We sell children's creative toys online and want a tabletop drawing robot for ages three and up: the child inserts a picture card, and the robot speaks and draws the picture with a felt-tip marker. Most of our returns on such toys come from parcel damage and from pens that draw badly after a change.

1. It must tell 100 different cards apart. The cards are 52 × 86 × 0.5 mm, and we can print a code on them.
2. It draws on a loose A4 sheet on the table. The picture is at least 60 × 60 mm, outlines close within 2 mm, and there are no stray lines between strokes.
3. It takes our washable marker: 10 mm across, 95 mm long, up to 8 g, with a shoulder ending 24 mm above the tip. A parent changes it without tools, and it always sits at the right height.
4. The body is at most 125 mm across and 140 mm high without a card. The whole robot weighs at most 550 g and stays put while drawing.
5. Anything that reaches out from the body comes off and goes back on by hand, for packing and for posting spares.
6. It has a 3.7 V rechargeable supply and a 5 W rating, and gives 3 hours of play with normal pauses for cards and paper. It charges from USB-C at 5 V, 1 A.
7. A child can switch it on, start a drawing and repeat it. Controls and card take a 20 N push.
8. It still works after a 0.75 m fall onto a hard floor.
9. It meets EN 71, EN 62115 and ASTM F963. The battery can be reached only with a tool.
10. We need 100,000 a year. The maker is a plastics moulder with an assembly line. Its moulds have no unscrewing cores, and it does no cutting after moulding.

## Design

**Reaching a picture from a small body**

The picture must lie in front of a body no wider than 125 mm, on paper that nothing holds down. A robot that drives over the sheet would drag it, and wheel slip would open the outlines. A gantry would need rails longer than the picture. An arm with a motor at its elbow carries about 41 g of motor out there, with wires that must part when the arm comes off. I choose a five-bar linkage: two motors in the body turn two cranks, and two passive forearms meet at the pen. No wire leaves the body.

The shoulders stand 26 mm either side of the centre, which leaves room for two 28 mm motor cans side by side. The cranks measure 82 mm from shoulder to elbow and the forearms 117 mm. With ±40° of swing the pen covers 70 × 70 mm, from 80 to 150 mm ahead of the body's axis. The near corners ask for 38° and the far ones for 37°. A far corner is 166 mm from the opposite shoulder, and a straight arm would reach 199 mm, so the linkage stays well bent. The controller keeps the pen at least 78 mm ahead of the axis, because with both shoulders far back the forearms would meet the shell.

The arms weigh about 44 g. If the nib carried all of that, 0.43 N at a friction of 0.3 gives 0.13 N of drag. At near reach a forearm carries up to 1.2 times the drag, on a lever of at most 82 mm: 13 N·mm. A small 5 V geared stepper gives 30 N·mm, and its gear train holds the arm without current. A stalled motor pushes with only 34 / 82 = 0.4 N at the elbow, and with 34 / 29 = 1.2 N where the arm leaves the shell.

There are no encoders. At power-up each arm sweeps forward until a finger on its hub presses a microswitch. That takes 0.75 N × 12 mm = 9 N·mm.

**Lifting the pen without wires on the arms**

An actuator at the pen would put wires across the elbows and the hand couplings. I lift both shoulders instead, on one carriage, by 8 mm. The carriage slides on two 3 mm steel columns. The front column runs in slots, so an error in their spacing can't bind it.

A third stepper of the same kind does the lifting. At 90°/s a screw of 2 mm pitch would climb 0.5 mm/s and need 16 s. A pinion of 5.95 mm pitch radius on a rack needs 0.9 s and gives 30 / 5.95 = 5 N at low speed. Carriage and arms weigh about 170 g, or 1.7 N, which leaves some 3 N for friction. At 90°/s the torque is lower, so the force left at that speed must be worked out from the motor's curve; if it is short, the lift must run slower.

Eight millimetres sounds generous, but the arms hang from small clearances. The guides have 0.12 mm of play over 38 mm of height. At a nib 173 mm ahead of the rear column that alone is 0.5 mm. With shoulders, elbows and bending added, I estimate that the lifted nib hangs 3 mm at near reach and 5.5 mm at far reach. About 2.5 mm is left over the paper at worst. This is why the guides and the shoulder bearings are spread far apart in height.

**Arms that come off, and a pen that seats itself**

Each crank ends in a fork that takes a tapered tongue on the stub arm. Both taper by 4° a side, and the tongue is 0.08 mm the wider, so it wedges and the crank can't roll. A captive union nut draws them together by hand. A plain push fit would be quicker, but any looseness there would show at the nib.

The nut needs an inside thread, and the moulds have no unscrewing cores. I make it in PP with a shallow thread that is stripped off the core while warm. The stub's thread is on the outside, so two mould halves form it.

At the pen, the right forearm has a hollow spigot on which the left forearm's hub turns. A pen tube is cemented into the spigot from below, and its flange holds the hub with 0.1 mm of end play. The marker's shoulder lands on a seat in the tube, so the seat sets the height, not the parent. A screwed cap drives an acetal collet down a 20° cone, which grips the marker and pushes it onto the seat. Since tan 20° is 0.36, above acetal's usual friction on plastics, the cone lets go when the cap is undone. The ring's thread is narrower than the collet, so the collet stays in.

The cap leaves 1.2 mm of room over the marker's end. Left empty, it would let a marker that isn't pushed home be clamped that much too high. A self-adhesive disc of silicone sponge, 2 mm thick, is therefore pushed up into the cap's roof with a rod. It touches a seated marker 0.8 mm before the cap's nose reaches the collet, and a high one sooner. Squeezed to 1.2 mm it presses with at least 4 N. The open collet is 0.04 mm narrower than the marker and squeezes it with about 2 N in all, which holds it back by less than 1 N.

The elbows are 5 mm posts in 5.12 mm bores. A washer-head screw seats on the post's end, so tightening it can't clamp the joint.

**Card, controls and supply**

Eight reflective sensors stand 6 mm apart beside the foot of the card. Seven read the code, which gives 128 combinations for 100 cards, and one detects the card. A camera would need a view of the card and far more computing.

The three buttons work soft switches that click at 0.5 mm. At 1.2 mm each button lands on the board or on the switch's case, so a slap doesn't go through the plunger.

One protected 18650 cell of 1.8 Ah stores 6.7 Wh. With all three motors, speech and logic running, the load is 3.5 + 1.1 + 0.4 = 5 W. Charging at 0.5 A takes about four hours, and the motors are off meanwhile.

The motor leads pass through openings at the rear of the carriage and deck, with loops in the head for the lift. Every lead to the main board ends in a keyed plug.

**Moulding and assembly**

At 100,000 a year the body and arms are injection moulded in ABS, with 2 mm shell walls and about 0.6° of draft. Rack, pinion and collet are acetal, because they slide. The links are cored from below to keep their walls near 3 mm. Slides form the charge port and the speaker's holes. The side windows open at the seam, so the cores form them.

Four wells rise from the lower shell through the carriage and carry the deck. Four screws from below clamp shell, deck and head together. Snap hooks would save those screws but would let a child at the cell. In all there are 36 screws, all 2.2 mm.

The columns, charge board, lift motor and lower frame go into the lower shell. The finished carriage slides down the columns, and the lift motor winds the rack in. The deck follows with main board, cell and speaker, and the leads are plugged in from above. The head's two leads are plugged in before it is lowered. The arms are built aside and coupled on last. For service, the same four screws open the body.

**Check against the brief**

1. Cards: met in number, 128 codes for 100. Reading under room light is to be tested.
2. Picture: met, 70 × 70 mm. Closing within 2 mm is to be tested: each degree of gear backlash moves an elbow by 1.4 mm, so the controller must take it up at each reversal. Clean lifting is to be tested at far reach, where only about 2.5 mm is left. So is whether the loose sheet stays put under the nib.
3. Marker: the change without tools is met. The seat sets the height, and the sponge disc in the cap presses a marker that isn't pushed home onto it, with 4 N against less than 1 N of drag. That holds for a marker of exactly 10 × 95 mm. A thicker one drags more and a shorter one is pressed less, so "always" isn't shown yet: the sum must be repeated at the marker's tolerances, and it is to be tested with markers left high.
4. Size: met, 110 mm across and 124 mm high. Mass: I aimed at 420 g and my tally is about 456 g, under the limit; to be weighed. Tipping: even with all 44 g of arms 137 mm ahead of the pad's edge, 6,000 g·mm stands against 400 × 29.5 = 11,800. Creep on a smooth table is to be tested.
5. Removal by hand: missed in part. Cranks, forearms and pen holder come off with two union nuts, but the stub arms stay on their motors and stand out about 27 mm from the body on each side. As drawn, only the packing would protect them. Before release the 16.8 mm nut, too big for the 11.5 mm high room in the carriage, must give way to a slimmer coupling that parts inside the body's outline and is worked by hand from outside. Its play at the nib must be tested. The model still has the 16.8 mm nut.
6. Supply: the voltage, the 5 W and the USB-C inlet are met. Three hours allow 2.2 W on average, while steady drawing with two motors takes about 2.3 + 0.4 = 2.7 W and would last 2.5 h. The pauses must make up the rest; to be tested.
7. Controls: three buttons, met. The 20 N push is to be tested.
8. Fall: to be tested. The cell, the heaviest bought part at 42 g, has buttressed end stops.
9. Standards: to be tested. Tool-only access to the cell is met. Open is the finger trap under the arms at the side windows, where the sinking carriage can press with 34 / 5.95 + 1.7 = 7 N; the gap or the force must be cut if it fails.
10. Mould limits: met; no thread needs an unscrewing core or later cutting. Volume isn't shown: moulding cycles and assembly time, with 36 screws, must be worked out for 100,000 a year.

One weakness stays open: a child who holds an arm makes its motor lose steps, and the drawing stays shifted until the arms home again, so outlines can miss the 2 mm. Before release the shoulders need encoders, so that the controller can make up lost steps at once; homing the lifted arms between strokes would save only the strokes that follow. The model has neither.

design.py (build123d, millimetres) builds the pieces and their assembly, and ends with product, the parts list, where each made piece names the folder of its shop programs. Part 1 of 2:

FILE: design.py
"""Card-reading drawing robot: a five-bar linkage on a lifting carriage. It faces -y; its left arm is at +x."""

import functools
import math

from build123d import *


# Mouldings and screws
DRAFT, WALL, PLATE, BLEND = 0.6, 2, 1.8, 0.6  # least draft; wall of the shells; deck of the upper frame; inside corners
SCREW_D, PILOT_D, CLEAR_D, BOSS_D = 2.2, 1.7, 2.6, 4.4  # ST2.2 tapping screws
SCREW_L, LONG_SCREW_L, WASHER_SCREW_L, WASHER_D = 6.5, 9.5, 6, 6.6
SOCKET_D, SOCKET_H = 4.8, 0.8  # a boss's end stands in a socket and locates the piece

# Shells
BODY_R, SEAM_Z, SEAM_GAP, LIP_H, PAD_D, PAD_T = 55, 56, 0.15, 2, 59, 1
BOWL = [(30, PAD_T), (35, 2.6), (40, 5.2), (44, 8.4), (47, 12), (49.5, 16.2), (51.6, 21.5), (53, 28), (54, 36), (54.7, 46), (BODY_R, SEAM_Z - SEAM_GAP)]  # radius, height
CHEEK = (0.02, 9.8, 54, 4.7)  # the face leans in by a slope, and by a sag of this size at this height, with this power
BROW_Z = (96.5, 103, 109, 109.5, 108, 106.5, 106)  # the brow line, every 30 degrees from the front to the back
CROWN = [  # forehead and crown above the brow line: rings of radius and height, every 30 degrees from the front to the back
    [(48.9, 101), (46.7, 106.3), (43, 110.9), (42.6, 111.2), (43.6, 109.9), (44.6, 108.6), (44.9, 108.2)],
    [(45.9, 107.7), (44.2, 110.5), (40.8, 113), (39.6, 113.1), (40, 111.8), (40.8, 110.5), (41, 110.1)],
    [(43.1, 113.6), (41.7, 114.4), (38.3, 115.1), (36.4, 115), (35.8, 113.7), (36.2, 112.3), (36.4, 111.9)],
    [(39, 116.6), (37.9, 116.9), (34.6, 117.2), (32.4, 117), (31.2, 115.9), (31, 114.6), (31, 114.2)],
    [(33, 118.8), (31.9, 118.9), (28.8, 119), (26, 119), (24.2, 118.5), (23.4, 117.7), (23.2, 117.4)],
    [(26, 120.5), (24.8, 120.5), (21.4, 120.7), (17.8, 120.7), (15.4, 120.5), (14, 120.3), (13.6, 120.2)],
]
TOP_R, TOP_Z = 10, 121.6  # the crown's summit, under the large button
WINDOW_Y, WINDOW_Z, WINDOW_R, WINDOW_DRAFT, JAMB, SILL = (-26, 34), (47.5, 65), 1.5, 3, 2.5, 0.7
WELL_R, WELL_ANGLES, WELL_D = 42.5, (-32, 58), 4.6  # the shell screws' wells
WELL_OUT, WELL_FLOOR, WELL_DRAFT, WELL_PLAY = 6.8, 1.6, 0.55, 1.1  # they rise through the carriage and carry the deck
PORT_Z, PORT_WALL, PORT_SIZE, PORT_RECESS = 24, (48.4, 49.6), (9.6, 4, 0.8), (14, 8.4)  # takes a USB Type-C plug
LAMP_AT, LAMP_D, LAMP_L, LAMP_FLANGE = (11, 25), 2.6, 2.8, (4.2, 1)
GRILLE_D, GRILLE_PITCH = 2.3, 3.6

# Buttons and card
BUTTON_Y, SMALL_X, BIG_D, SMALL_D, BUTTON_PLAY = -9, 21.5, 26.4, 8.2, 0.25
BIG_TOP, BIG_RIM, SMALL_TOP, SMALL_TILT = 124, 122.4, 121.2, 10
BIG_SEAT_Z, SMALL_SEAT_Z, FLANGE_T, BUTTON_FLOAT = 118, 116, 1.2, 0.3  # the buttons' flanges float under their seats, so that no switch is held down
BUTTON_STROKE, STOP_RING = 1.2, (17.4, 19.2)  # a button clicks its switch, squeezes the soft plunger and lands on a stop
CARD_W, CARD_H, CARD_T, CARD_R, CARD_Y, CARD_Z = 52, 86, 0.5, 3, 15.5, 99.5
SLOT_W, SLOT_T, SLOT_FLARE = 55, 1.8, 23  # the slot's ends lean out by this angle and lead the card in
GUIDE_W, GUIDE_GAP, GUIDE_T, GUIDE_TOP, GUIDE_STAND = 52.6, 1.2, 1.2, 108, 1
SENSORS, SENSOR_PITCH, SENSOR_Z = 8, 6, 103.5
READER_SCREW_X, READER_SCREW_Z, READER_BOSS = 23, 94.5, (10, 23)

# Frames and carriage
FRAME_R, FRAME_IN, FLANGE_R, FLANGE_Z, DECK_Z = 52.5, 50.2, 44, (37, 39), 73
POST_D, POST_Z, POST_CORE = 4.1, 75.2, 18  # the upper shell's posts stand on the deck, over the wells
DRUM_R, DRUM_WALL, FLOOR_Z, ROOF_Z, DRUM_TOP = 48.5, 1.5, (46, 48), 59.5, 65
FAN_FROM, ROOF_BOSS = 5.6, (13, 6.4, 2.2)  # the walls beside a stub arm; the boss over the rear one: its place along the wall, diameter and height
COVER_SCREWS, RISER_Y, RISER_SIZE = ((16, -36), (15, 41)), 35, (20, 9)
COLUMN_D, COLUMN_L, COLUMN_Z, COLUMN_Y, COLUMN_PLAY, COLUMN_SLOT = 3, 65, 11, (-40, 7), 0.12, 3.7
LOW_GUIDE_Z, BEARING_TOP = (26, 29.5), 64.6  # guides and journals lie far apart, so that their play tilts the arms little
FUNNEL = (2.2, 15)  # length and angle of the lead-ins to the cover's bearings
TIE_POST, TIE_Y, TIE_Z, TIE_W, TIE_T = (8.2, 1.4), 29.6, 54, 2.5, 1  # the carriage's leads are tied to a post
LIFT = DECK_Z - DRUM_TOP  # play and bending let the lifted nib hang 3 to 5.5 of this, from near to far reach

# Drives
CAN_D, CAN_H, CAN_OFFSET, EAR_PITCH, EAR_W, EAR_T, EAR_HOLE = 28, 19, 8, 35, 7, 0.8, 4.2
MOTOR_BOSS_D, SHAFT_D, SHAFT_L, FLATS, FLATS_L, WIRE_BOX_W, WIRE_BOX_OUT = 9, 5, 10, 3, 6, 14.6, 17
MOTOR_TURN, MOTOR_NM, MOTOR_PEAK_NM, MOTOR_SPEED = 135, 0.03, 0.034, 90  # the shoulder motors' cans lie inboard and behind their shafts
LIFT_MOTOR_Y, LIFT_MOTOR_Z, BRACKET_Z, BRACKET_SCREW = -17, 34, 8, (10, -10)
MODULE, TEETH, PRESSURE, BACKLASH, PINION_W = 0.7, 17, 20, 0.06, 6
RACK_W, RACK_TEETH, RACK_BACK, RACK_SCREW_X = 7, range(-5, 4), 10, (0, 14)
RACK_OUT, RACK_FLANGE = 0.2, (2.4, 1.2)  # the rack stands off its pitch line, so that it can't bind; its flange keeps the pinion on the shaft
PITCH_R, GEAR_Y = MODULE * TEETH / 2, LIFT_MOTOR_Y + SHAFT_L - FLATS_L / 2
TACT_H, TACT_CASE_H, TACT_TRAVEL, SWITCH_PRESS = 5, 3.5, 0.5, 0.6

# Home switch
SUB_MICROSWITCH_L = 12.8  # case length
SUB_MICROSWITCH_H = 6.5  # case height
SUB_MICROSWITCH_T = 5.8  # case thickness
SUB_MICROSWITCH_BELOW = 1.5  # mounting holes above the case's foot
SUB_MICROSWITCH_PITCH = 6.5  # between the mounting holes
SUB_MICROSWITCH_HOLE = 2  # mounting hole
SUB_MICROSWITCH_PX = -1.5  # plunger from the middle, along x
SUB_MICROSWITCH_PD = 1.6  # plunger diameter
SUB_MICROSWITCH_TX = [-5.08, 0, 5.08]  # terminals along x
SUB_MICROSWITCH_TERM_W = 1.2  # terminal width
SUB_MICROSWITCH_TERM_L = 3.5  # terminal length
SUB_MICROSWITCH_TERM_T = 0.5  # terminal thickness
SUB_MICROSWITCH_EYE = 0  # hole in the terminal, 0 for none
SUB_MICROSWITCH_FREE = 5.9  # actuator's top at rest, above the holes

# Arms; sizes along an arm count from its shoulder
SHOULDER_X, SHOULDER_Y, ARM_Z, SWING = 26, 4, 51.5, 40
LINK_T, LINK_EDGE, LINK_WALL, STUB_W, CRANK_W, FOREARM_W = 5, 1.3, 3, 9, 9.2, 10
EYE_PROUD = 0.1  # the eyes stand this much over the shanks, as thrust faces
HUB_D, ROOT_D, FINGER_L, FINGER_W = 10, 13, 13.5, 2.4  # the home switch stands at the finger's end, clear of the arm's eye
JOURNAL_D, PIVOT_D, PIVOT_H, RUN_PLAY, END_PLAY = 6, 5, 2.2, 0.12, 0.15  # greased bearings; an elbow's screw seats on the pivot's end, clear of the forearm
COLLAR_FROM, COLLAR_STEP, COLLAR_TO, COLLAR_D, COLLAR_NECK_D = 45, 53, 58.5, 16.8, 14.6
THREAD_P, THREAD_TIP, THREAD_FLANK = 2, 0.5, 30  # coarse moulded threads: pitch, width of the crest, flank angle
STUB_THREAD, COLLAR_THREAD, STUB_THREAD_FROM, COUPLING_TURN = (13.5, 14.5), (14.6, 13.9), 46.2, 540  # diameters of root and crest; the collar's is stripped off its core
CAP_THREAD, RING_THREAD, RING_THREAD_Z, CAP_TURN, RING_TURN = (12.9, 14.3), (14.5, 13.1), 51.9, 720, 330  # the ring has not quite one turn, which also keeps the collet in
COUPLING_AT, HOOK_L, HOOK_D, FORK_D, TONGUE = 50, 1.8, 12.9, 12, (5.5, 6.9, 8.8)  # the tongue's length, and its width and height at the root
WEDGE, WEDGE_GRIP = 4, 0.08  # tongue and fork taper alike; the tongue is this much wider, so it wedges before the faces meet
BEND_R, ELBOW_U, ELBOW_V, FOREARM_L = 16, 69, 45, 117
ELBOW_D, ELBOW_GAP, PLUG_D = 14, 0.05, 9.2
RING_D, HUB_Z, CAP_SEAT = 19.4, 41.5, (16.9, 1)
HUB_PLAY = 0.2  # the hub's two close thrust faces keep the pen upright
SPIGOT_D, TUBE_SEAT_D, TUBE_TOP, WAIST_Z = 17, 14.7, 47.5, (51.8, 53.8)  # the right forearm's spigot is the pen's journal; its bore widens both ways from a waist
TUBE_FLANGE_Z, SLEEVE_Z, SLEEVE_D = 40, 17.5, (12.2, 12.8)
CAP_Z, CAP_TOP, CAP_D = 58.7, 98, (16.6, 12.8)
COLLET_Z, COLLET_D, COLLET_CONE = (45.9, 50.2), (11.6, 13.9), 20  # its cone lets go by itself
MARKER_D, MARKER_L, MARKER_SHOULDER, MARKER_SET = 10, 95, ((3.3, 22), (5, 24)), 1.2  # its shoulder seats at working height, with this much room over its end
CAP_PAD = (9, 2)  # diameter and free thickness; squeezed into that room, it presses the marker home before the collet grips
LEDGE = (8.4, 22.5)  # bore and underside of the marker's seat
COLLET_WAIST = COLLET_Z[0] + (COLLET_D[1] - COLLET_D[0]) / 2 / math.tan(math.radians(COLLET_CONE))
ELBOW_X, ELBOW_Y, LAP = SHOULDER_X + ELBOW_U, SHOULDER_Y - ELBOW_V, LINK_T + ELBOW_GAP
FOREARM_ANGLE = math.degrees(math.acos(ELBOW_X / FOREARM_L))
PEN_Y, RING_Z = ELBOW_Y - FOREARM_L * math.sin(math.radians(FOREARM_ANGLE)), ARM_Z + LAP - LINK_T / 2

# Boards, cell and speaker
BOARD_T, WIRE_D = 1.6, 0.8
MAIN_X, MAIN_Y, MAIN_Z, MAIN_SCREWS = 32, (-12, 27), 78, ((28.5, -8.5), (28.5, 23.5))
KEYS_X, KEYS_Y, KEYS_Z, KEYS_SCREWS = 26, (-24.5, 6.5), 107, ((20, -21), (20, 3))
READER_X, READER_Z = 27, (89.5, 108.5)
CHARGE_X, CHARGE_Y, CHARGE_TONGUE, CHARGE_SCREW = 14, (25, 46.4), (6.5, 48.1), (10.5, 36)
CHARGE_Z, READER_Y = PORT_Z - 2 * BOARD_T, CARD_Y - GUIDE_GAP / 2 - GUIDE_T - GUIDE_STAND
MOTOR_SOCKET_X, MOTOR_SOCKET_Y = 16.5, 18  # side-entry sockets along the main board's rear edge
SOCKETS = {"cell": (19.5, -8), "buttons": (-19.5, -8), "charge": (28, 1.5), "home": (-28, 14.5), "reader": (-28, 2), "speaker": (28, 14.5)}
KEYS_SOCKET, READER_SOCKET, CHARGE_SOCKET = (-10, -20.5), (12, 93.8), (0, 37.5)
CELL_D, CELL_L, CELL_Y, CELL_Z, CRADLE_X = 18.4, 67, -29, 85, 22
STRAP_X, STRAP_W, STRAP_T, STRAP_SPAN, FOAM_T = 10, 8, 1.6, 14, 1
SPEAKER_D, SPEAKER_H, SPEAKER_RIM, SPEAKER_RIM_H, SPEAKER_TRAY, SPEAKER_FLOOR, SPEAKER_CUP = 28, 5, 2, 0.6, 2.6, 22, 13.5
SPEAKER_Y, SPEAKER_Z = 44.5, 90

BASE, CUT = (Align.CENTER, Align.CENTER, Align.MIN), Mode.SUBTRACT
DECK_TOP = DECK_Z + PLATE


# Features that the mouldings share

def lean(high, draft=DRAFT):
    return abs(high) * math.tan(math.radians(draft))


def polar(r, degrees):
    return Vector(r * math.cos(math.radians(degrees)), r * math.sin(math.radians(degrees)))


def both_sides(*points):
    return [(side * x, y) for x, y in points for side in (1, -1)]


def pin(d, start, end, mode=Mode.ADD):
    """A plain cylinder along z."""
    with Locations((0, 0, min(start, end))):
        Cylinder(d / 2, abs(end - start), align=BASE, mode=mode)


def post(d, root, tip, mode=Mode.ADD, draft=DRAFT):
    """A drafted post or hole along z, d across at its tip."""
    with Locations(Location((0, 0, root), (0 if tip > root else 180, 0, 0))):
        Cone(d / 2 + lean(tip - root, draft), d / 2, abs(tip - root), align=BASE, mode=mode)


def boss(d, root, tip):
    """A drafted post along z on a flat wall, with a blend round its foot."""
    r, back = d / 2 + lean(tip - root), root - math.copysign(0.2, tip - root)
    section = outline([(0, tip), (d / 2, tip), (r, root), (r + BLEND + 0.1, root), (r + BLEND + 0.1, back), (0, back)], radii=[(2, BLEND)])
    add(Solid.revolve(section.face(), 360, Axis.Z))


def bore(d, mouth, end, lead=0.3, angle=45):
    """A core pin's hole along z, with a lead-in at its mouth."""
    pin(d, mouth, end, CUT)
    post(d, mouth, mouth + math.copysign(lead, end - mouth), CUT, angle)


def pilot(mouth, end):
    """A drafted hole along z for a tapping screw, with a lead-in."""
    post(PILOT_D - 2 * lean(abs(end - mouth) - 3), mouth, end, CUT)
    post(PILOT_D, mouth, mouth + math.copysign(0.3, end - mouth), CUT, 45)


def rib(x, y, root, tip, mode=Mode.ADD, draft=DRAFT):
    """A drafted block or pocket along z, from x[0] to x[1] and y[0] to y[1] at its tip."""
    ends = [Wire.make_polygon([(x[0] - g, y[0] - g, z), (x[1] + g, y[0] - g, z), (x[1] + g, y[1] + g, z), (x[0] - g, y[1] + g, z)]) for z, g in ((root, lean(tip - root, draft)), (tip, 0))]
    add(Solid.make_loft(ends, ruled=True), mode=mode)


def outline(points, plane=Plane.XZ, radii=()):
    """A closed polygon as a sketch; radii: (index of a corner, its radius)."""
    with BuildSketch(plane) as sketch:
        turn = sum(a[0] * b[1] - a[1] * b[0] for a, b in zip(points, [*points[1:], points[0]]))
        Polygon(*(points if turn > 0 else points[::-1]), align=None)
        for corner, radius in radii:
            fillet(sketch.vertices().sort_by_distance(points[corner])[0], radius)
    return sketch.sketch


def slot(size, plane):
    with BuildSketch(plane) as sketch:
        SlotOverall(*size)
    return sketch.sketch


def helical(section, start, angle, turn):
    """A section (radius, height) swept along a right-hand helix about z, from this height and angle through so many degrees."""
    with BuildPart() as ridge:
        with BuildLine() as path:
            Helix(THREAD_P, THREAD_P * turn / 360, section[0][0])
        sweep(outline(section), path.line, is_frenet=True)
    return Location((0, 0, start), (0, 0, angle)) * ridge.part


def thread(diameters, start, angle, turn):
    """The ridge of a moulded thread, with its foot in the wall."""
    root, crest = (d / 2 for d in diameters)
    foot = root + math.copysign(0.2, root - crest)
    half = THREAD_TIP / 2 + lean(crest - foot, THREAD_FLANK)
    return helical([(foot, -half), (crest, -THREAD_TIP / 2), (crest, THREAD_TIP / 2), (foot, half)], start, angle, turn)


def thread_lag(male, female):
    """How far the two ridges' middles lie apart when their flanks bear."""
    return THREAD_TIP + lean((male[1] - female[1]) / 2, THREAD_FLANK)


def guides(mouth, end, lead, angle=45):
    """The holes for both columns, entered from below. The front one is a slot, so that their spacing can't bind."""
    with Locations(COLUMNS[1]):
        bore(COLUMN_D + COLUMN_PLAY, mouth, end, lead, angle)
    section = slot((COLUMN_SLOT, COLUMN_D + COLUMN_PLAY), Plane((*COLUMNS[0], mouth + lead), x_dir=(0, 1, 0), z_dir=(0, 0, 1)))
    extrude(section, end - mouth - lead, mode=CUT)
    extrude(section, -lead, taper=-angle, mode=CUT)


def trough(radius, centre, top):
    """The section of a seat for something round that is laid in from above."""
    with BuildSketch() as sketch:
        with BuildLine():
            wide = radius + lean(top - centre, 2)
            ThreePointArc((-radius, centre), (0, centre - radius), (radius, centre))
            Polyline((radius, centre), (wide, top), (-wide, top), (-radius, centre))
        make_face()
    return sketch.sketch


def window(jamb=0, sill=0):
    """The section of the side windows, which open at the seam; in the frames a jamb stands in at the rear, and a sill below."""
    front, rear, low, high = WINDOW_Y[0], WINDOW_Y[1] - jamb, WINDOW_Z[0] + sill, WINDOW_Z[1]
    more = lean(high - SEAM_Z, WINDOW_DRAFT)
    corners = [(front, low), (rear, low), (rear + more, SEAM_Z), (rear, high), (front, high), (front - more, SEAM_Z)]
    return outline(corners, Plane.YZ, [(k, WINDOW_R) for k in (0, 1, 3, 4)])


def well_d(z):
    """A screw well's outside at this height."""
    return WELL_OUT + 2 * lean(DECK_Z - z, WELL_DRAFT)


def card_slot(wall, low, high):
    """The card slot's funnel, or with a wall the sleeve round it."""
    sizes = [(SLOT_W + 2 * wall + 2 * lean(z - GUIDE_TOP, SLOT_FLARE), SLOT_T + 2 * wall + 2 * lean(z - GUIDE_TOP), z) for z in (low, high)]
    return Solid.make_loft([slot((wide, thick), Plane((0, CARD_Y, z))).wire() for wide, thick, z in sizes], ruled=True)


def rear_plane(y, z, x=0):
    """An upright plane that looks to the rear."""
    return Plane((x, y, z), x_dir=(-1, 0, 0), z_dir=(0, 1, 0))


# Places that several pieces share

WELLS = both_sides(*[tuple(polar(WELL_R, angle))[:2] for angle in WELL_ANGLES])
COLUMNS = [(0, y) for y in COLUMN_Y]
SHOULDERS = [Location((SHOULDER_X, SHOULDER_Y, 0)), Location((-SHOULDER_X, SHOULDER_Y, 0), (0, 0, 180))]
MOTORS = [Location((side * SHOULDER_X, SHOULDER_Y, FLOOR_Z[0]), (0, 0, -side * MOTOR_TURN)) for side in (1, -1)]
LIFT_MOTOR = rear_plane(LIFT_MOTOR_Y, LIFT_MOTOR_Z).location
EARS = [Pos(side * EAR_PITCH / 2, -CAN_OFFSET) for side in (1, -1)]
MOTOR_SCREWS = [tuple((motor * ear).position)[:2] for motor in MOTORS for ear in EARS]
RACK_SCREWS = [(x, GEAR_Y) for x in RACK_SCREW_X]
STRAP_SCREWS = [(STRAP_X, CELL_Y + side * STRAP_SPAN) for side in (1, -1)]
SWITCHES = [  # each is pressed by its stub's finger at the forward end of the swing
    SHOULDERS[k] * Rot(0, 0, -side * SWING) * Pos(-FINGER_L, side * (FINGER_W / 2 + SUB_MICROSWITCH_FREE - SWITCH_PRESS), FLOOR_Z[1] + SUB_MICROSWITCH_T / 2)
    * Rot(0, 0, 180) * Rot(90 - side * 90, 0, 0) * Pos(0, 0, -SUB_MICROSWITCH_T / 2) for k, side in enumerate((1, -1))]
SWITCH_PEGS = [tuple((switch * Pos(side * SUB_MICROSWITCH_PITCH / 2, 0)).position)[:2] for switch in SWITCHES for side in (1, -1)]
ROOF_BOSSES = both_sides(tuple((SHOULDERS[0] * Rot(0, 0, SWING) * Pos(ROOF_BOSS[0], STUB_W / 2 + 0.6)).position)[:2])
BUTTONS = [(0, BUTTON_Y), *both_sides((SMALL_X, BUTTON_Y))]
TACT_TOP = KEYS_Z + BOARD_T + TACT_H


# Shells

def bowl(wall=0):
    """The section of the lower shell's outer body, or with a wall of the room in it."""
    points = []
    for k, (r, z) in enumerate(BOWL):
        (r0, z0), (r1, z1) = BOWL[max(k - 1, 0)], BOWL[min(k + 1, len(BOWL) - 1)]
        slope = 0 if k == 0 else math.pi / 2 if k == len(BOWL) - 1 else math.atan2(z1 - z0, r1 - r0)
        points.append((r - wall * math.sin(slope), z + wall * math.cos(slope)))
    with BuildSketch(Plane.XZ) as sketch:
        with BuildLine():
            Spline(*points, tangents=((1, 0.25), (0.02, 1)))
            Polyline(points[-1], (0, points[-1][1]), (0, points[0][1]), points[0])
        make_face()
    return sketch.sketch


def cheek_r(z):
    slope, sag, high, power = CHEEK
    return BODY_R - slope * (z - SEAM_Z) - sag * ((z - SEAM_Z) / high) ** power


def ring(row, y=0):
    """Points at every 30 degrees round the head, from the back, the same left and right."""
    return [Vector(r * math.sin(math.radians(30 * k)), y + r * math.cos(math.radians(30 * k)), z) for k, (r, z) in enumerate([*row[::-1], *row[1:-1]])]


def skin(rings, count):
    """Closed curves at even steps over these rings: a loft through uneven ones bulges."""
    ribs = [Edge.make_spline(list(points)) for points in zip(*rings)]
    return [Wire([Edge.make_spline([line @ (k / count) for line in ribs], periodic=True, parameters=list(range(13)))]) for k in range(count + 1)]


def sunk(rows, wall):
    """The same rings, one wall further in."""
    out = []
    for i, row in enumerate(rows):
        below, above = rows[max(i - 1, 0)], rows[min(i + 1, len(rows) - 1)]
        slopes = [math.atan2(b[0] - a[0], a[1] - b[1]) if i else 0 for b, a in zip(below, above)]
        out.append([(r - wall * math.cos(s), z - wall * math.sin(s)) for (r, z), s in zip(row, slopes)])
    return out


@functools.cache
def head(wall=0):
    """The upper shell's outer body, or with a wall the room in it: a face up to the brow line, then forehead and crown."""
    cheeks = [[(cheek_r(z), z) for z in (SEAM_Z + f * (top - SEAM_Z) for top in BROW_Z)] for f in (0, 0.2, 0.4, 0.56, 0.7, 0.82, 0.92, 1)]
    rings = [*map(ring, sunk(cheeks + CROWN, wall)), ring([(TOP_R, TOP_Z - wall)] * 7, BUTTON_Y)]
    face, crown = skin(rings[:len(cheeks)], 8), skin(rings[len(cheeks) - 1:], 12)
    return Solid(Shell([Face(face[0]), *Shell.make_loft(face).faces(), *Shell.make_loft(crown).faces(), Face(crown[-1])])).fix()


def port():
    """The opening for the charge socket's mouth."""
    with BuildSketch(rear_plane(PORT_WALL[0] - 1, PORT_Z)) as sketch:
        RectangleRounded(*PORT_SIZE)
    return sketch.sketch


def make_lower_shell():
    rim, inside, floor = SEAM_Z - SEAM_GAP, BODY_R - WALL, PAD_T + WALL
    with BuildPart() as room:  # what stands in the bowl is taken out of its room
        revolve(bowl(WALL), Axis.Z)
        with Locations(*WELLS):
            post(WELL_OUT, 0, DECK_Z, CUT, WELL_DRAFT)
        with Locations(*COLUMNS):
            post(COLUMN_D + 3.2, 0, COLUMN_Z + 12, CUT)
        with Locations(*both_sides(BRACKET_SCREW)):
            post(BOSS_D + 0.2, 0, BRACKET_Z + SOCKET_H - 0.1, CUT)
            for ends in ((LIFT_MOTOR_Y - BRACKET_SCREW[1], -1.5), (1.5, 4)):  # the lift bracket stands on these
                rib((-0.6, 0.6), ends, 0, BRACKET_Z, CUT)
        with Locations(*both_sides(CHARGE_SCREW)):
            post(BOSS_D, 0, CHARGE_Z, CUT)
            rib((-0.5, 0.5), (1.5, BODY_R - CHARGE_SCREW[1]), 0, CHARGE_Z - 1, CUT)  # takes the push and pull of the charging plug
        rib((-CHARGE_X, CHARGE_X), (PORT_WALL[0], BODY_R), 10, PORT_Z + 5.6, CUT)  # flat wall behind the charge port
        for angle in WELL_ANGLES:  # webs tie the wells to the wall, and the lower frame lies on them
            with Locations(Rot(0, 0, angle), Rot(0, 0, 180 - angle)):
                rib((WELL_R + WELL_D / 2 + 0.6, BODY_R), (-0.45, 0.45), 0, FLANGE_Z[0], CUT)
    with BuildPart() as shell:
        revolve(bowl(), Axis.Z)
        add(room.part, mode=CUT)
        revolve(outline([(inside, rim), (inside + 0.9, rim), (inside + 0.85, rim + LIP_H), (inside, rim + LIP_H)]), Axis.Z)  # lip
        extrude(window(), BODY_R + 1, both=True, mode=CUT)
        with Locations(*WELLS):
            post(WELL_OUT, WINDOW_Z[0] - 1, DECK_Z, draft=WELL_DRAFT)
            post(BOSS_D + 0.2, DECK_Z, DECK_Z + SOCKET_H - 0.1)
            post(WELL_D, 0, DECK_Z - WELL_FLOOR, CUT, WELL_DRAFT)
            pin(CLEAR_D, DECK_Z - WELL_FLOOR, DECK_TOP, CUT)
        with Locations(*COLUMNS):
            bore(COLUMN_D - 0.04, COLUMN_Z + 12, COLUMN_Z)
        with Locations(COLUMNS[0]):
            post(COLUMN_D - 1, COLUMN_Z, COLUMN_Z - 3.2, CUT)  # cored out under the column
        with Locations(COLUMNS[1]):
            post(COLUMN_D + 0.4, 0, COLUMN_Z - 1.5, CUT)  # cored out under the pad
        with Locations(*both_sides(BRACKET_SCREW)):
            pilot(BRACKET_Z + SOCKET_H - 0.1, floor)
        with Locations(*both_sides(CHARGE_SCREW)):
            pilot(CHARGE_Z, CHARGE_Z - 9)
        extrude(slot(PORT_RECESS, rear_plane(PORT_WALL[1], PORT_Z)), 6, taper=-2, mode=CUT)
        extrude(port(), 3, mode=CUT)
        with Locations(rear_plane(0, LAMP_AT[1], LAMP_AT[0]).location):
            pin(LAMP_D + 0.1, PORT_WALL[0] - 1, BODY_R, CUT)
    return shell.part


def grille():
    return [(0, 0), *[tuple(polar(k * GRILLE_PITCH, 60 * n / k))[:2] for k in (1, 2, 3) for n in range(6 * k)]]


def make_upper_shell():
    inside, above = BODY_R - WALL, BIG_TOP + 1
    with BuildPart() as room:  # what hangs under the crown is taken out of its room
        add(head(WALL))
        with Locations(BUTTONS[0]):
            post(BIG_D + 3.4, above, BIG_SEAT_Z, CUT)
        with Locations(*BUTTONS[1:]):
            post(SMALL_D + 3, above, SMALL_SEAT_Z, CUT)
        for side in (1, -1):  # keys for the small buttons
            with Locations(Location((side * SMALL_X, BUTTON_Y, 0), (0, 0, 90 - side * 90))):
                rib((SMALL_D / 2 + 0.6, SMALL_D / 2 + 2.4), (-0.6, 0.6), above, SMALL_SEAT_Z - 3, CUT)
        add(card_slot(1.25, GUIDE_TOP + 0.2, above), mode=CUT)
        with Locations(*both_sides(*KEYS_SCREWS)):
            post(BOSS_D, above, KEYS_Z + BOARD_T, CUT)
        with Locations(*both_sides(READER_BOSS)):
            post(BOSS_D, above, GUIDE_TOP - SOCKET_H, CUT)
        for x, y in WELLS:  # posts for the shell screws, each tied to the wall by a rib
            with Locations(Location((x, y, 0), (0, 0, math.degrees(math.atan2(y, x))))):
                post(POST_D, above, POST_Z, CUT, WELL_DRAFT)
                rib((1.5, BODY_R - WELL_R), (-0.45, 0.45), above, POST_Z + POST_CORE - 5, CUT)
    with BuildPart() as shell:
        add(head())
        add(room.part, mode=CUT)
        post(2 * (inside + 1.05), SEAM_Z - 1, SEAM_Z + LIP_H, CUT, 1.5)  # rebate for the lip
        extrude(window(), BODY_R + 1, both=True, mode=CUT)
        with Locations(BUTTONS[0]):
            post(BIG_D + 2 * BUTTON_PLAY, above, BIG_SEAT_Z, CUT)
        with Locations(*BUTTONS[1:]):
            post(SMALL_D + 2 * BUTTON_PLAY, above, SMALL_SEAT_Z, CUT)
        add(card_slot(0, GUIDE_TOP, above), mode=CUT)
        with Locations(rear_plane(0, SPEAKER_Z).location), Locations(*grille()):
            pin(GRILLE_D, SPEAKER_Y, BODY_R + 1, CUT)
        for places, mouth in ((KEYS_SCREWS, KEYS_Z + BOARD_T), ([READER_BOSS], GUIDE_TOP - SOCKET_H)):
            with Locations(*both_sides(*places)):
                pilot(mouth, mouth + SCREW_L)
        with Locations(*WELLS):
            pilot(POST_Z, POST_Z + POST_CORE)
    return shell.part


def make_pad():
    with BuildPart() as pad:
        pin(PAD_D, 0, PAD_T)
    return pad.part


def make_lamp_lens():
    with BuildPart() as lens:
        pin(LAMP_FLANGE[0], -LAMP_FLANGE[1], 0)
        pin(LAMP_D, 0, LAMP_L)
        chamfer(lens.edges().sort_by(Axis.Z)[-1], 0.3)
    return lens.part


def make_large_button():
    """Its origin is the switch's top."""
    r, flange, rim, top, wall = BIG_D / 2, BIG_SEAT_Z - BUTTON_FLOAT - TACT_TOP, BIG_RIM - TACT_TOP, BIG_TOP - TACT_TOP, 1.4
    with BuildPart() as button:
        with BuildSketch(Plane.XZ) as section:
            with BuildLine():
                Polyline((r - 0.1, rim), (r, flange), (r + 1.3, flange), (r + 1.3, flange - FLANGE_T), (r - wall + 0.1, flange - FLANGE_T), (r - wall, rim - wall + 0.3))
                TangentArc((0, top - wall), (r - wall, rim - wall + 0.3), tangent=(1, 0))
                Line((0, top - wall), (0, top))
                TangentArc((0, top), (r - 0.1, rim), tangent=(1, 0))
            make_face()
            fillet(section.vertices().sort_by_distance((r, rim))[0], 0.8)
            (inner, outer), foot = (d / 2 for d in STOP_RING), BUTTON_STROKE - TACT_H  # a ring lands on the board
            Polygon((inner, foot), (outer, foot), (outer + lean(rim - foot), rim), (inner - lean(rim - foot), rim), align=None)
        revolve(axis=Axis.Z)
        for angle in (0, 90):  # a cross of ribs presses the switch
            with Locations(Rot(0, 0, angle)):
                rib((-2, 2), (-0.5, 0.5), top - wall / 2, 0)
    return button.part


def make_small_button():
    """Its origin is the switch's top; its face slopes with the crown, down toward +x."""
    flange, top, foot = SMALL_SEAT_Z - BUTTON_FLOAT - TACT_TOP, SMALL_TOP - TACT_TOP, BUTTON_STROKE + TACT_CASE_H - TACT_H
    with BuildPart() as button:
        post(SMALL_D - 0.15, flange, top + 1)
        with Locations(Location((0, 0, top), (0, SMALL_TILT, 0))):
            pin(2 * SMALL_D, 0, 4, CUT)
        fillet(button.faces().sort_by(Axis.Z)[-1].edges(), 0.9)
        pin(SMALL_D + 2.6, flange - FLANGE_T, flange)
        post(SMALL_D - 0.6, flange - FLANGE_T, foot)  # a skirt lands on the switch's case
        post(SMALL_D - 3, foot, top - 1.8, CUT)
        rib((-0.5, 0.5), (-SMALL_D / 2 + 0.6, SMALL_D / 2 - 0.6), top - 1.4, 0)  # presses the switch
        with Locations((SMALL_D / 2 + 2.35, 0, flange)):
            Box(4, 1.7, 4, mode=CUT)  # runs on the shell's key
    return button.part


def make_card():
    with BuildPart() as card:
        with BuildSketch():
            RectangleRounded(CARD_W, CARD_H, CARD_R)
        extrude(amount=CARD_T)
    return card.part


# Card reader

def card_lead_in():
    """The section of the chamfer on the guide's plate."""
    face = -GUIDE_GAP / 2
    return outline([(GUIDE_TOP - 1.2, face), (GUIDE_TOP + 1.2, face - 1.2), (GUIDE_TOP + 1.2, face)], Plane.YZ)


def make_card_guide():
    """Its z points to the rear, from the card's middle plane; y is the height over the table."""
    half, face, back = GUIDE_W / 2, -GUIDE_GAP / 2, READER_Y - CARD_Y
    sill = CARD_Z - 1.5
    with BuildPart() as guide:
        rib((-half - 2, half + 2), (sill, GUIDE_TOP), face, face - GUIDE_T)
        post_top = [(half + 1.1, GUIDE_TOP), (half, GUIDE_TOP - 2), (half, CARD_Z)]
        rails = [(half + 2, sill), (half + 2, GUIDE_TOP), *post_top]
        extrude(outline([*rails, *[(-x, y) for x, y in rails[::-1]]], Plane.XY.offset(face)), GUIDE_GAP)  # rails and sill
        for x, z in both_sides((READER_SCREW_X, READER_SCREW_Z)):
            rib((x - 2.8, x + 2.8), (z - 2.8, sill + 0.5), -face, face - GUIDE_T)
            with Locations((x, z)):
                post(BOSS_D + 0.6, face - GUIDE_T, back)
                pin(CLEAR_D, back, -face, CUT)
            rib((math.copysign(half, x) - 0.6, math.copysign(half, x) + 0.6), (SENSOR_Z - 3, SENSOR_Z + 3), face - GUIDE_T, back)  # the board rests on these
        with Locations((0, SENSOR_Z, face)), GridLocations(SENSOR_PITCH, 1, SENSORS, 1):
            Box(4.2, 4.2, 2 * GUIDE_T + 0.2, mode=CUT)  # a window for each sensor
        extrude(card_lead_in(), half, both=True, mode=CUT)
    return guide.part


def make_reader_bracket():
    front, half, shelf = CARD_Y + GUIDE_GAP / 2, GUIDE_W / 2 + 2, GUIDE_TOP - 2.4
    with BuildPart() as bracket:
        rib((-half, half), (front - 1, front + 1.5), GUIDE_TOP, CARD_Z - 1.5)  # the card's back wall
        rib((-READER_SCREW_X, READER_SCREW_X), (front, READER_BOSS[1] + 3.8), GUIDE_TOP, shelf)
        for x, z in both_sides((READER_SCREW_X, READER_SCREW_Z)):
            rib((x - 2.1, x + 2.1), (front - 1, front + 6), GUIDE_TOP, z - 2.6)
        split(bisect_by=rear_plane(front, 0))
        with Locations(rear_plane(front, READER_SCREW_Z).location), Locations(*both_sides((READER_SCREW_X, 0))):
            pilot(0, 5.1)
        with Locations(*both_sides(READER_BOSS)):
            bore(SOCKET_D, GUIDE_TOP, GUIDE_TOP - SOCKET_H)
            pin(CLEAR_D, shelf, GUIDE_TOP, CUT)
        extrude(outline([(front, GUIDE_TOP - 1.2), (front + 0.5, GUIDE_TOP), (front, GUIDE_TOP)], Plane.YZ), half + 1, both=True, mode=CUT)  # leads the card in
    return bracket.part


# Frames

def make_lower_frame():
    (low, seat), top = FLANGE_Z, SEAM_Z - SEAM_GAP
    with BuildPart() as frame:
        revolve(outline([(FLANGE_R, low), (FRAME_R - 0.7, low), (FRAME_R, top), (FRAME_IN, top), (FRAME_IN - 0.5, seat), (FLANGE_R, seat)], radii=[(1, 1.2), (4, BLEND)]), Axis.Z)
        extrude(window(JAMB, SILL), BODY_R, both=True, mode=CUT)
        with Locations(*WELLS):  # lugs round the shell's wells locate it; the upper frame's rim keeps it down
            pin(11, low, seat)
            bore(well_d(low) + 0.3, low, seat)
    return frame.part


def make_upper_frame():
    with BuildPart() as frame:
        revolve(outline([(0, DECK_Z), (FRAME_IN - 0.3, DECK_Z), (FRAME_IN, SEAM_Z), (FRAME_R, SEAM_Z), (FRAME_R - 0.5, DECK_TOP), (0, DECK_TOP)], radii=[(1, BLEND), (4, 1.5)]), Axis.Z)
        extrude(window(JAMB, SILL), BODY_R, both=True, mode=CUT)
        with Locations(*WELLS):  # the deck is clamped between the lower shell's wells and the upper shell's posts
            post(WELL_OUT, DECK_TOP, POST_Z + 1.2)
            bore(SOCKET_D, DECK_Z, DECK_Z + SOCKET_H)
            bore(POST_D + 0.3, POST_Z + 1.2, POST_Z, 0.6)
            pin(CLEAR_D, DECK_Z, POST_Z, CUT)
        with Locations(*COLUMNS):
            boss(COLUMN_D + 3, DECK_TOP, COLUMN_Z + COLUMN_L + 1.5)
        guides(DECK_Z, COLUMN_Z + COLUMN_L + 0.3, 0.8)
        with Locations(*both_sides(*MAIN_SCREWS)):
            boss(BOSS_D, DECK_TOP, MAIN_Z)
            pilot(MAIN_Z, DECK_Z)
        extrude(slot(RISER_SIZE, Plane((0, RISER_Y, DECK_Z))), PLATE, mode=CUT)  # for the leads from below
        with BuildPart() as cradle:  # for the cell
            for x in (-CRADLE_X, CRADLE_X):
                rib((x - 0.7, x + 0.7), (CELL_Y - 10.5, CELL_Y + 10.5), DECK_TOP, CELL_Z - 2)
            with Locations(Location((0, CELL_Y, CELL_Z), (0, 90, 0))):
                Cylinder(CELL_D / 2, CELL_L, mode=CUT)
            for side in (1, -1):  # end stops, each with two buttresses against a fall
                near, far = side * (CELL_L / 2 + 0.4), side * (CELL_L / 2 + 5.6)
                rib(sorted((near, near + side * 1.2)), (CELL_Y - 4, CELL_Y + 1.8), DECK_TOP, CELL_Z - 3)
                for y in (CELL_Y - 2.4, CELL_Y + 0.8):
                    rib(sorted((near + side * 0.6, far)), (y - 0.7, y + 0.7), DECK_TOP, CELL_Z - 3)
        with Locations(*STRAP_SCREWS):
            boss(BOSS_D, DECK_TOP, CELL_Z)
            pilot(CELL_Z, CELL_Z - SCREW_L)
            post(SCREW_D, DECK_Z, CELL_Z - SCREW_L - 1.2, CUT)
        with BuildPart() as holder:  # the speaker's rim slides down a groove
            r, top = SPEAKER_D / 2, SPEAKER_Z + 2
            rib((-r - 1.6, r + 1.6), (SPEAKER_Y - 2.4, SPEAKER_Y + 1.2), DECK_TOP, top)
            extrude(rear_plane(SPEAKER_Y, 0) * trough(r - 1.4, SPEAKER_Z, top), 4, both=True, mode=CUT)
            with BuildPart(mode=CUT) as groove:
                extrude(rear_plane(SPEAKER_Y, 0) * trough(r, SPEAKER_Z, top), 4, both=True)
                rib((-r - 1, r + 1), (SPEAKER_Y - SPEAKER_RIM_H - 0.55, SPEAKER_Y + 0.02), top, SPEAKER_Z - r - 0.1, Mode.INTERSECT, 0.55)
    return frame.part


def make_cell_strap():
    """Its origin is on the cell's axis, which lies along x."""
    r = CELL_D / 2 + FOAM_T
    with BuildPart() as strap:
        with Locations(Rot(0, 90, 0)):
            Cylinder(r + STRAP_T, 2 * STRAP_W)
        with Locations((0, 0, (STRAP_T - SOCKET_H) / 2)):
            Box(2 * STRAP_W, 2 * STRAP_SPAN + 7.4, STRAP_T + SOCKET_H)
        with Locations(Rot(0, 90, 0)):
            Cylinder(r, 2 * STRAP_W, mode=CUT)
        rib((-STRAP_W / 2, STRAP_W / 2), (-2 * STRAP_SPAN, 2 * STRAP_SPAN), 0, r + STRAP_T + 1, Mode.INTERSECT)
        with Locations((0, STRAP_SPAN), (0, -STRAP_SPAN)):
            pin(CLEAR_D, 0, STRAP_T, CUT)
    return strap.part


# Carriage and lift

def make_carriage():
    (under, floor), skirt = FLOOR_Z, FLANGE_Z[1]
    with BuildPart() as carriage:
        revolve(outline([(0, under), (DRUM_R - DRUM_WALL - 0.1, under), (DRUM_R - DRUM_WALL, skirt), (DRUM_R - 0.1, skirt), (DRUM_R, floor), (0, floor)], radii=[(1, BLEND)]), Axis.Z)
        with Locations(*WELLS):
            pin(well_d(under) + WELL_PLAY, under - BLEND, floor, CUT)
        with Locations(*SHOULDERS):
            pin(MOTOR_BOSS_D + 0.4, under, floor, CUT)
        extrude(slot(RISER_SIZE, Plane((0, RISER_Y, under))), floor - under, mode=CUT)
        for places, spigot, high in ((MOTOR_SCREWS, EAR_HOLE - 0.12, EAR_T - 0.1), (RACK_SCREWS, BOSS_D + 0.2, SOCKET_H - 0.1)):
            with Locations(*places):
                boss(BOSS_D, floor, floor + 4)
                pin(spigot, under - high, under)
                pilot(under - high, floor + 4)
        with Locations(*both_sides(*COVER_SCREWS)):
            boss(BOSS_D, floor, ROOF_Z + SOCKET_H)
            pilot(ROOF_Z + SOCKET_H, ROOF_Z - SCREW_L + 1)
            post(SCREW_D, under, ROOF_Z - SCREW_L - 0.2, CUT)
        with Locations(*COLUMNS):  # the lower guides
            boss(COLUMN_D + 3, under, LOW_GUIDE_Z[0])
            post(COLUMN_SLOT + 0.2, floor, LOW_GUIDE_Z[1], CUT)
        guides(*LOW_GUIDE_Z, 0.6)
        with Locations(*SWITCH_PEGS):
            pin(SUB_MICROSWITCH_HOLE - 0.15, floor, floor + 4)
            post(SUB_MICROSWITCH_HOLE - 0.6, floor + 4, floor + 4.6, draft=20)
        extrude(slot(TIE_POST, Plane((0, TIE_Y, ROOF_Z - 0.4))), floor - ROOF_Z + 0.4, taper=-DRAFT)
    return carriage.part


def make_carriage_cover():
    foot, top = FLOOR_Z[1] + 0.15, ROOF_Z + DRUM_WALL + SOCKET_H
    flank, stop = STUB_W / 2, SWING + 0.5  # the arm stops before its home switch bottoms
    body = [(0, foot), (DRUM_R - 0.15, foot), (DRUM_R, ROOF_Z), (DRUM_R - 0.1, DRUM_TOP), (0, DRUM_TOP)]
    with BuildPart() as opening:  # the fan that a stub arm sweeps; its ends are the arm's stops
        ends = [polar(flank, way * (stop + 90)) + polar(far, way * stop) for way, far in ((-1, 4), (-1, 50), (1, 50), (1, 4))]
        extrude(outline([tuple(end)[:2] for end in ends], Plane((0, 0, ROOF_Z), x_dir=(1, 0, 0), z_dir=(0, 0, -1))), ROOF_Z - foot + 1, taper=-DRAFT)
        fillet(opening.edges().group_by(Axis.Z)[-1].filter_by(lambda edge: 40 < edge.length < 50), WINDOW_R)
    with BuildPart() as cover:
        revolve(outline(body), Axis.Z)
        post(2 * (DRUM_R - DRUM_WALL - 0.25), foot, ROOF_Z, CUT)
        post(2 * (DRUM_R - DRUM_WALL - 0.1), DRUM_TOP, ROOF_Z + DRUM_WALL, CUT)
        for shoulder in SHOULDERS:
            for way in (1, -1):
                with Locations(shoulder * Rot(0, 0, way * stop)):
                    rib((FAN_FROM, 32), sorted((way * (flank - 0.5), way * (flank + 1.2))), ROOF_Z, foot)
        revolve(outline(body), Axis.Z, mode=Mode.INTERSECT)
        with Locations(*SHOULDERS):
            add(opening.part, mode=CUT)
        with Locations(*ROOF_BOSSES):
            post(ROOF_BOSS[1], ROOF_Z, ROOF_Z - ROOF_BOSS[2])
            post(ROOF_BOSS[1] - 2.6, ROOF_Z + DRUM_WALL, ROOF_Z - ROOF_BOSS[2] + DRUM_WALL, CUT)
        with Locations(*SHOULDERS):
            boss(JOURNAL_D + 3.2, ROOF_Z + DRUM_WALL, BEARING_TOP)
            bore(JOURNAL_D + RUN_PLAY, ROOF_Z, BEARING_TOP, *FUNNEL)
        with Locations(*WELLS):
            pin(well_d(ROOF_Z) + WELL_PLAY, ROOF_Z, top, CUT)
        extrude(slot(RISER_SIZE, Plane((0, RISER_Y, ROOF_Z))), DRUM_WALL, mode=CUT)
        with Locations(*both_sides(*COVER_SCREWS)):
            post(SOCKET_D + 2, ROOF_Z + DRUM_WALL, top)
            pin(CLEAR_D, ROOF_Z, top, CUT)
        for at, d in zip(both_sides(*COVER_SCREWS), (BOSS_D + RUN_PLAY, SOCKET_D, SOCKET_D, BOSS_D + RUN_PLAY)):  # two close sockets set the journals over the motors
            with Locations(at):
                bore(d, ROOF_Z, ROOF_Z + SOCKET_H)
        with Locations(*COLUMNS):  # the upper guides
            boss(COLUMN_D + 3, ROOF_Z + DRUM_WALL, BEARING_TOP)
        guides(ROOF_Z, BEARING_TOP, *FUNNEL)
        with Locations(*[tuple(switch.position)[:2] for switch in SWITCHES]):  # these keep the home switches on their pegs
            boss(2.4, ROOF_Z, FLOOR_Z[1] + SUB_MICROSWITCH_T + 0.2)
    return cover.part


def make_lift_bracket():
    seat, ears = LIFT_MOTOR_Y, LIFT_MOTOR_Z - CAN_OFFSET
    foot, half = BRACKET_Z + SOCKET_H + 1.6, EAR_PITCH / 2
    with BuildPart() as bracket:
        rib((-half - 2.1, half + 2.1), (seat - 1, BRACKET_SCREW[1] + 4), BRACKET_Z, foot)
        rib((-half, half), (seat - 1, seat + 1.6), foot, ears + 2.6)
        for x in (-half, half):
            rib((x - 2.1, x + 2.1), (seat - 1, seat + 7), BRACKET_Z, ears + 3)
        split(bisect_by=rear_plane(seat, 0))
        with Locations(LIFT_MOTOR), Locations(*EARS):
            pin(EAR_HOLE - 0.2, 0.1 - EAR_T, 0)
            pilot(0.1 - EAR_T, 5.9)
        with Locations(*both_sides(BRACKET_SCREW)):
            bore(SOCKET_D, BRACKET_Z, BRACKET_Z + SOCKET_H, 0.2)
            pin(CLEAR_D, BRACKET_Z, foot, CUT)
    return bracket.part


def shaft_socket():
    """The section that is pressed onto a motor's two flats."""
    with BuildSketch() as sketch:
        Circle(SHAFT_D / 2 - 0.02)
        Rectangle(SHAFT_D, FLATS - 0.08, mode=Mode.INTERSECT)
    return sketch.sketch


def make_pinion():
    base, root, tip = PITCH_R * math.cos(math.radians(PRESSURE)), PITCH_R - 1.25 * MODULE, PITCH_R + MODULE
    involute = lambda r: math.degrees(math.sqrt((r / base) ** 2 - 1) - math.acos(base / r))
    half = lambda r: 90 / TEETH - math.degrees(BACKLASH / 2 / PITCH_R) + involute(PITCH_R) - involute(r)
    radii = [base + (tip - base) * k / 4 for k in range(5)]
    with BuildPart() as pinion:
        with BuildSketch():
            with BuildLine():
                for k in range(TEETH):
                    at, step = 360 * k / TEETH, 360 / TEETH
                    for way in (-1, 1):
                        Line(polar(root, at + way * half(base)), polar(base, at + way * half(base)))
                        Spline(*[polar(r, at + way * half(r)) for r in radii])
                    ThreePointArc(polar(tip, at - half(tip)), polar(tip, at), polar(tip, at + half(tip)))
                    ThreePointArc(polar(root, at + half(base)), polar(root, at + step / 2), polar(root, at + step - half(base)))
            make_face()
        extrude(amount=PINION_W)
        extrude(shaft_socket(), PINION_W, mode=CUT)
        chamfer(pinion.faces().sort_by(Axis.Z)[0].inner_wires()[0].edges(), 0.3)
    return pinion.part

def make_rack():
    """Its origin is on the pinion's axis, with the carriage down; y is up."""
    pitch, slope, top = math.pi * MODULE, math.tan(math.radians(PRESSURE)), FLOOR_Z[0] - LIFT_MOTOR_Z
    flank = [(1.25 * MODULE, -1), (-MODULE, -1), (-MODULE, 1), (1.25 * MODULE, 1)]
    teeth = [(PITCH_R + RACK_OUT + out, k * pitch + way * (pitch / 4 - BACKLASH / 2 + out * slope)) for k in RACK_TEETH for out, way in flank]
    root, low, foot = teeth[0][0], teeth[0][1], top - SOCKET_H - 1.6
    left, right = RACK_SCREW_X[0] - 3.8, RACK_SCREW_X[1] + 3.8
    with BuildPart() as rack:
        back = [(root, foot), (left, foot), (left, top + 1), (right, top + 1), (right, foot), (RACK_BACK, foot), (RACK_BACK, low), (root, low)]
        extrude(outline(back, Plane.XY.offset(-RACK_W / 2)), RACK_W, taper=DRAFT)
        extrude(outline([(root + 1, teeth[0][1]), *teeth, (root + 1, teeth[-1][1])], Plane.XY.offset(-RACK_W / 2)), RACK_W)
        rib((PITCH_R - RACK_FLANGE[0], RACK_BACK - 0.5), (low + 0.5, teeth[-1][1]), -RACK_W / 2, -RACK_W / 2 - RACK_FLANGE[1])
        split(bisect_by=Plane((0, top, 0), z_dir=(0, -1, 0)))
        with Locations(*[Location((x, 0, 0), (-90, 0, 0)) for x in RACK_SCREW_X]):
            bore(SOCKET_D, top, top - SOCKET_H, 0.2)
            pin(CLEAR_D, foot - 1, top, CUT)
    return rack.part


# Arms: each is built about its own joint, with z = 0 in the middle of its thickness

def link_section(width, plane):
    """A link's section: drafted both ways from the middle, with round edges."""
    half, edge, z = width / 2, width / 2 - lean(LINK_T / 2, 1), LINK_T / 2 - EYE_PROUD
    return outline([(half, 0), (edge, z), (-edge, z), (-half, 0), (-edge, -z), (edge, -z)], plane, [(k, LINK_EDGE) for k in (1, 2, 4, 5)])


def eye_section(d, x=0, y=0):
    r, edge, z = d / 2, d / 2 - lean(LINK_T / 2, 1), LINK_T / 2
    return outline([(0, -z), (edge, -z), (r, 0), (edge, z), (0, z)], Plane((x, y, 0), x_dir=(1, 0, 0), z_dir=(0, -1, 0)), [(1, LINK_EDGE), (3, LINK_EDGE)])


def pocket(start, end, width):
    """Cores a straight length of a link from below."""
    extrude(slot((end - start, width - 2 * LINK_WALL), Plane(((start + end) / 2, 0, -LINK_T / 2))), LINK_T - LINK_WALL, taper=2, mode=CUT)


def make_stub_arm():
    low, high, flats = FLOOR_Z[1] + 0.2 - ARM_Z, ROOF_Z - 0.2 - ARM_Z, FLOOR_Z[0] + SHAFT_L - FLATS_L - ARM_Z
    barrel, (length, wide, tall) = COLLAR_FROM + 0.4, TONGUE
    with BuildPart() as stub:
        extrude(link_section(STUB_W, Plane.YZ), barrel + 1)
        revolve(eye_section(ROOT_D), Axis.Z)
        post(HUB_D - 0.2, 0, high)
        post(HUB_D - 0.2 + 2 * lean(high + low), 0, low)
        for tip in (LINK_T / 2, -LINK_T / 2):  # the finger that presses the home switch
            rib((-FINGER_L, -HUB_D / 2 + 1), (-FINGER_W / 2, FINGER_W / 2), 0, tip)
        pin(JOURNAL_D, high, BEARING_TOP - ARM_Z)  # runs in the carriage cover
        chamfer(stub.edges().sort_by(Axis.Z)[-1], 0.3)
        for side in (1, -1):  # two lugs on its shoulders
            rib((10, 13), sorted((side * (STUB_W / 2 - 1.8), side * (STUB_W / 2 - 0.2))), 0, LINK_T / 2 + 0.6)
        r = STUB_THREAD[0] / 2
        revolve(outline([(barrel, 0), (barrel + lean(r, 1), r), (COUPLING_AT, r), (COUPLING_AT, 0)], Plane.XY), Axis.X)
        with Locations(Rot(0, 90, 0)):  # thread and hollow tongue
            add(thread(STUB_THREAD, STUB_THREAD_FROM, 90, COUPLING_TURN))
            up, across = tall / 2 - lean(length, WEDGE), wide / 2 - lean(length, WEDGE)
            rib((-up, up), (-across, across), COUPLING_AT, COUPLING_AT + length, draft=WEDGE)
            rib((1.4 - up, up - 1.4), (1.4 - across, across - 1.4), COUPLING_AT + length, barrel + 1.6, CUT)
        chamfer(stub.faces().sort_by(Axis.X)[-1].outer_wire().edges(), 0.4)
        pocket(ROOT_D / 2 + 0.5, 24, STUB_W)
        pocket(25.4, barrel - 0.8, STUB_W)
        post(SHAFT_D + 0.2, low, flats, CUT, 4)
        extrude(Pos(0, 0, flats) * shaft_socket(), FLATS_L + 0.2, mode=CUT)
        extrude(Pos(0, 0, flats + 3.3) * shaft_socket(), -3.3, taper=-1.5, mode=CUT)  # leads the shaft in
        post(FLATS - 0.2, BEARING_TOP - ARM_Z, flats + FLATS_L, CUT)
    return stub.part


def fork_slot(reach, mode=Mode.ADD):
    """The room between a crank's prongs, along its arm."""
    depth = COLLAR_TO - 1.8 - COUPLING_AT
    half = (TONGUE[1] - WEDGE_GRIP) / 2 - lean(depth, WEDGE)
    with Locations(Rot(0, 90, 0)):
        rib((-reach, reach), (-half, half), COUPLING_AT, COUPLING_AT + depth, mode, WEDGE)


def crank(side):
    """A crank that bends to the front: side 1 is the left one, with its pivot down; -1 the right one, with its pivot up."""
    knee, elbow = (COLLAR_TO + BEND_R, -BEND_R), (ELBOW_U, -ELBOW_V)
    r, z = FORK_D / 2, LINK_T / 2
    with BuildPart() as part:
        with BuildLine() as path:
            bend = TangentArc((COLLAR_TO, 0), knee, tangent=(1, 0))
            reach = TangentArc(knee, elbow, tangent=(0, -1))
        sweep(link_section(CRANK_W, Plane.YZ.offset(COLLAR_TO)), path.line)
        revolve(eye_section(ELBOW_D, *elbow), Axis((*elbow, 0), (0, 0, 1)))
        revolve(outline([(COUPLING_AT, 0), (COUPLING_AT, r), (COLLAR_TO, r), (COLLAR_TO + lean(r, 1), 0)], Plane.XY), Axis.X)
        hook = [(COUPLING_AT, 0), (COUPLING_AT, FORK_D - HOOK_D / 2 - 0.1), (COUPLING_AT + 1.1, r), (COUPLING_AT + HOOK_L, r), (COUPLING_AT + HOOK_L, 0)]
        for y in (HOOK_D / 2 - r, r - HOOK_D / 2):  # two crescent hooks, over which the collar springs oval
            revolve(outline(hook, Plane((0, y, 0))), Axis((0, y, 0), (1, 0, 0)))
        fork_slot(HOOK_D, CUT)  # for the stub's tongue
        with BuildSketch(Plane.XY.offset(-z)):  # cored from below
            SlotArc(Wire([bend.edge().trim(0.14, 1), reach.edge().trim(0, 0.71)]), CRANK_W - 2 * LINK_WALL)
        extrude(amount=LINK_T - LINK_WALL, taper=2, mode=CUT)
        with Locations(elbow):
            post(ELBOW_D - 6, -z, z - LINK_WALL, CUT, 2)
            post(PIVOT_D, z - LINK_WALL + 0.2, -z, draft=1)
            pin(PIVOT_D, -side * z, -side * (z + PIVOT_H))
            pilot(-side * (z + PIVOT_H), -side * (z + PIVOT_H - WASHER_SCREW_L - 0.5))
        if side < 0:
            mirror(about=Plane.XZ, mode=Mode.REPLACE)
    return part.part


def make_left_crank():
    return crank(1)


def make_right_crank():
    return crank(-1)


def make_collar():
    """A union nut, along z; its origin is the shoulder."""
    r, neck, root, hooks, middle = COLLAR_D / 2, COLLAR_NECK_D / 2, COLLAR_THREAD[0] / 2, COUPLING_AT + HOOK_L, (COLLAR_FROM + COUPLING_AT) / 2
    outside = [(r, COLLAR_FROM), (r - 0.15, COLLAR_STEP), (neck, COLLAR_STEP + 0.5), (neck - 0.1, COLLAR_TO)]
    inside = [(FORK_D / 2 + 0.2, COLLAR_TO), (FORK_D / 2 + 0.1, hooks), (root - lean(hooks - middle), hooks), (root + lean(middle - COLLAR_FROM), COLLAR_FROM + 0.2), (root + 0.2, COLLAR_FROM)]
    with BuildPart() as collar:
        revolve(outline(outside + inside, radii=[(1, 0.6), (3, 0.3)]), Axis.Z)
        add(thread(COLLAR_THREAD, STUB_THREAD_FROM - thread_lag(STUB_THREAD, COLLAR_THREAD) + THREAD_P / 4, 180, COUPLING_TURN))
    return collar.part


def pen_hub():
    """The section of the left forearm's hub, which runs on the right one's spigot."""
    r, level = RING_D / 2, ARM_Z - LAP
    low, high, inside = HUB_Z + ELBOW_GAP, RING_Z - ELBOW_GAP, (SPIGOT_D + HUB_PLAY) / 2
    outside = [(r - lean(level - low), low), (r, level), (r - lean(high - level), high)]
    bearing = [(inside + 0.3, high), (inside - lean(0.3), high - 0.3), (inside - lean(high - low), low)]
    return outline([(u, z - level) for u, z in outside + bearing], Plane((FOREARM_L, 0, 0), x_dir=(1, 0, 0), z_dir=(0, -1, 0)))


def pen_ring():
    """The section of the right forearm's ring and spigot: the cap enters from above, the pen tube from below."""
    r, level, top, (low, high) = RING_D / 2, ARM_Z + LAP, RING_Z + LINK_T, WAIST_Z
    root, floor, end = RING_THREAD[0] / 2, top - CAP_SEAT[1], SPIGOT_D / 2 - lean(RING_Z - HUB_Z)
    outside = [(r - lean(LINK_T / 2), RING_Z), (r, level), (r - lean(LINK_T / 2), top), (CAP_SEAT[0] / 2, top)]
    inside = [(CAP_SEAT[0] / 2 - lean(CAP_SEAT[1]), floor), (root + lean(floor - high), floor), (root, high), (root, low), (TUBE_SEAT_D / 2, HUB_Z), (end, HUB_Z), (SPIGOT_D / 2, RING_Z)]
    return outline([(u, z - level) for u, z in outside + inside], Plane((FOREARM_L, 0, 0), x_dir=(1, 0, 0), z_dir=(0, -1, 0)), [(2, 0.3)])


def forearm(side):
    """A forearm from its elbow along x: side 1 is the left one, under its crank; -1 the right one, on top of it."""
    z, r = LINK_T / 2, RING_D / 2
    with BuildPart() as part:
        extrude(link_section(FOREARM_W, Plane.YZ), FOREARM_L)
        revolve(eye_section(ELBOW_D), Axis.Z)
        with Locations((FOREARM_L, 0)):
            pin(RING_D - 1, -z, z, CUT)
        revolve(pen_hub() if side > 0 else pen_ring(), Axis((FOREARM_L, 0, 0), (0, 0, 1)))
        if side < 0:
            with Locations((FOREARM_L, 0, -ARM_Z - LAP)):
                add(thread(RING_THREAD, RING_THREAD_Z, 0, RING_TURN))
        step = (FOREARM_L - r - ELBOW_D / 2 - 1) / 4
        for k in range(4):
            pocket(ELBOW_D / 2 + 1 + k * step, ELBOW_D / 2 - 0.2 + (k + 1) * step, FOREARM_W)
        bore(PIVOT_D + RUN_PLAY, side * z, -side * z)
        pin(PLUG_D + 0.1, side * (z - PIVOT_H + END_PLAY), -side * z, CUT)
    return part.part


def make_left_forearm():
    return forearm(1)


def make_right_forearm():
    return forearm(-1)
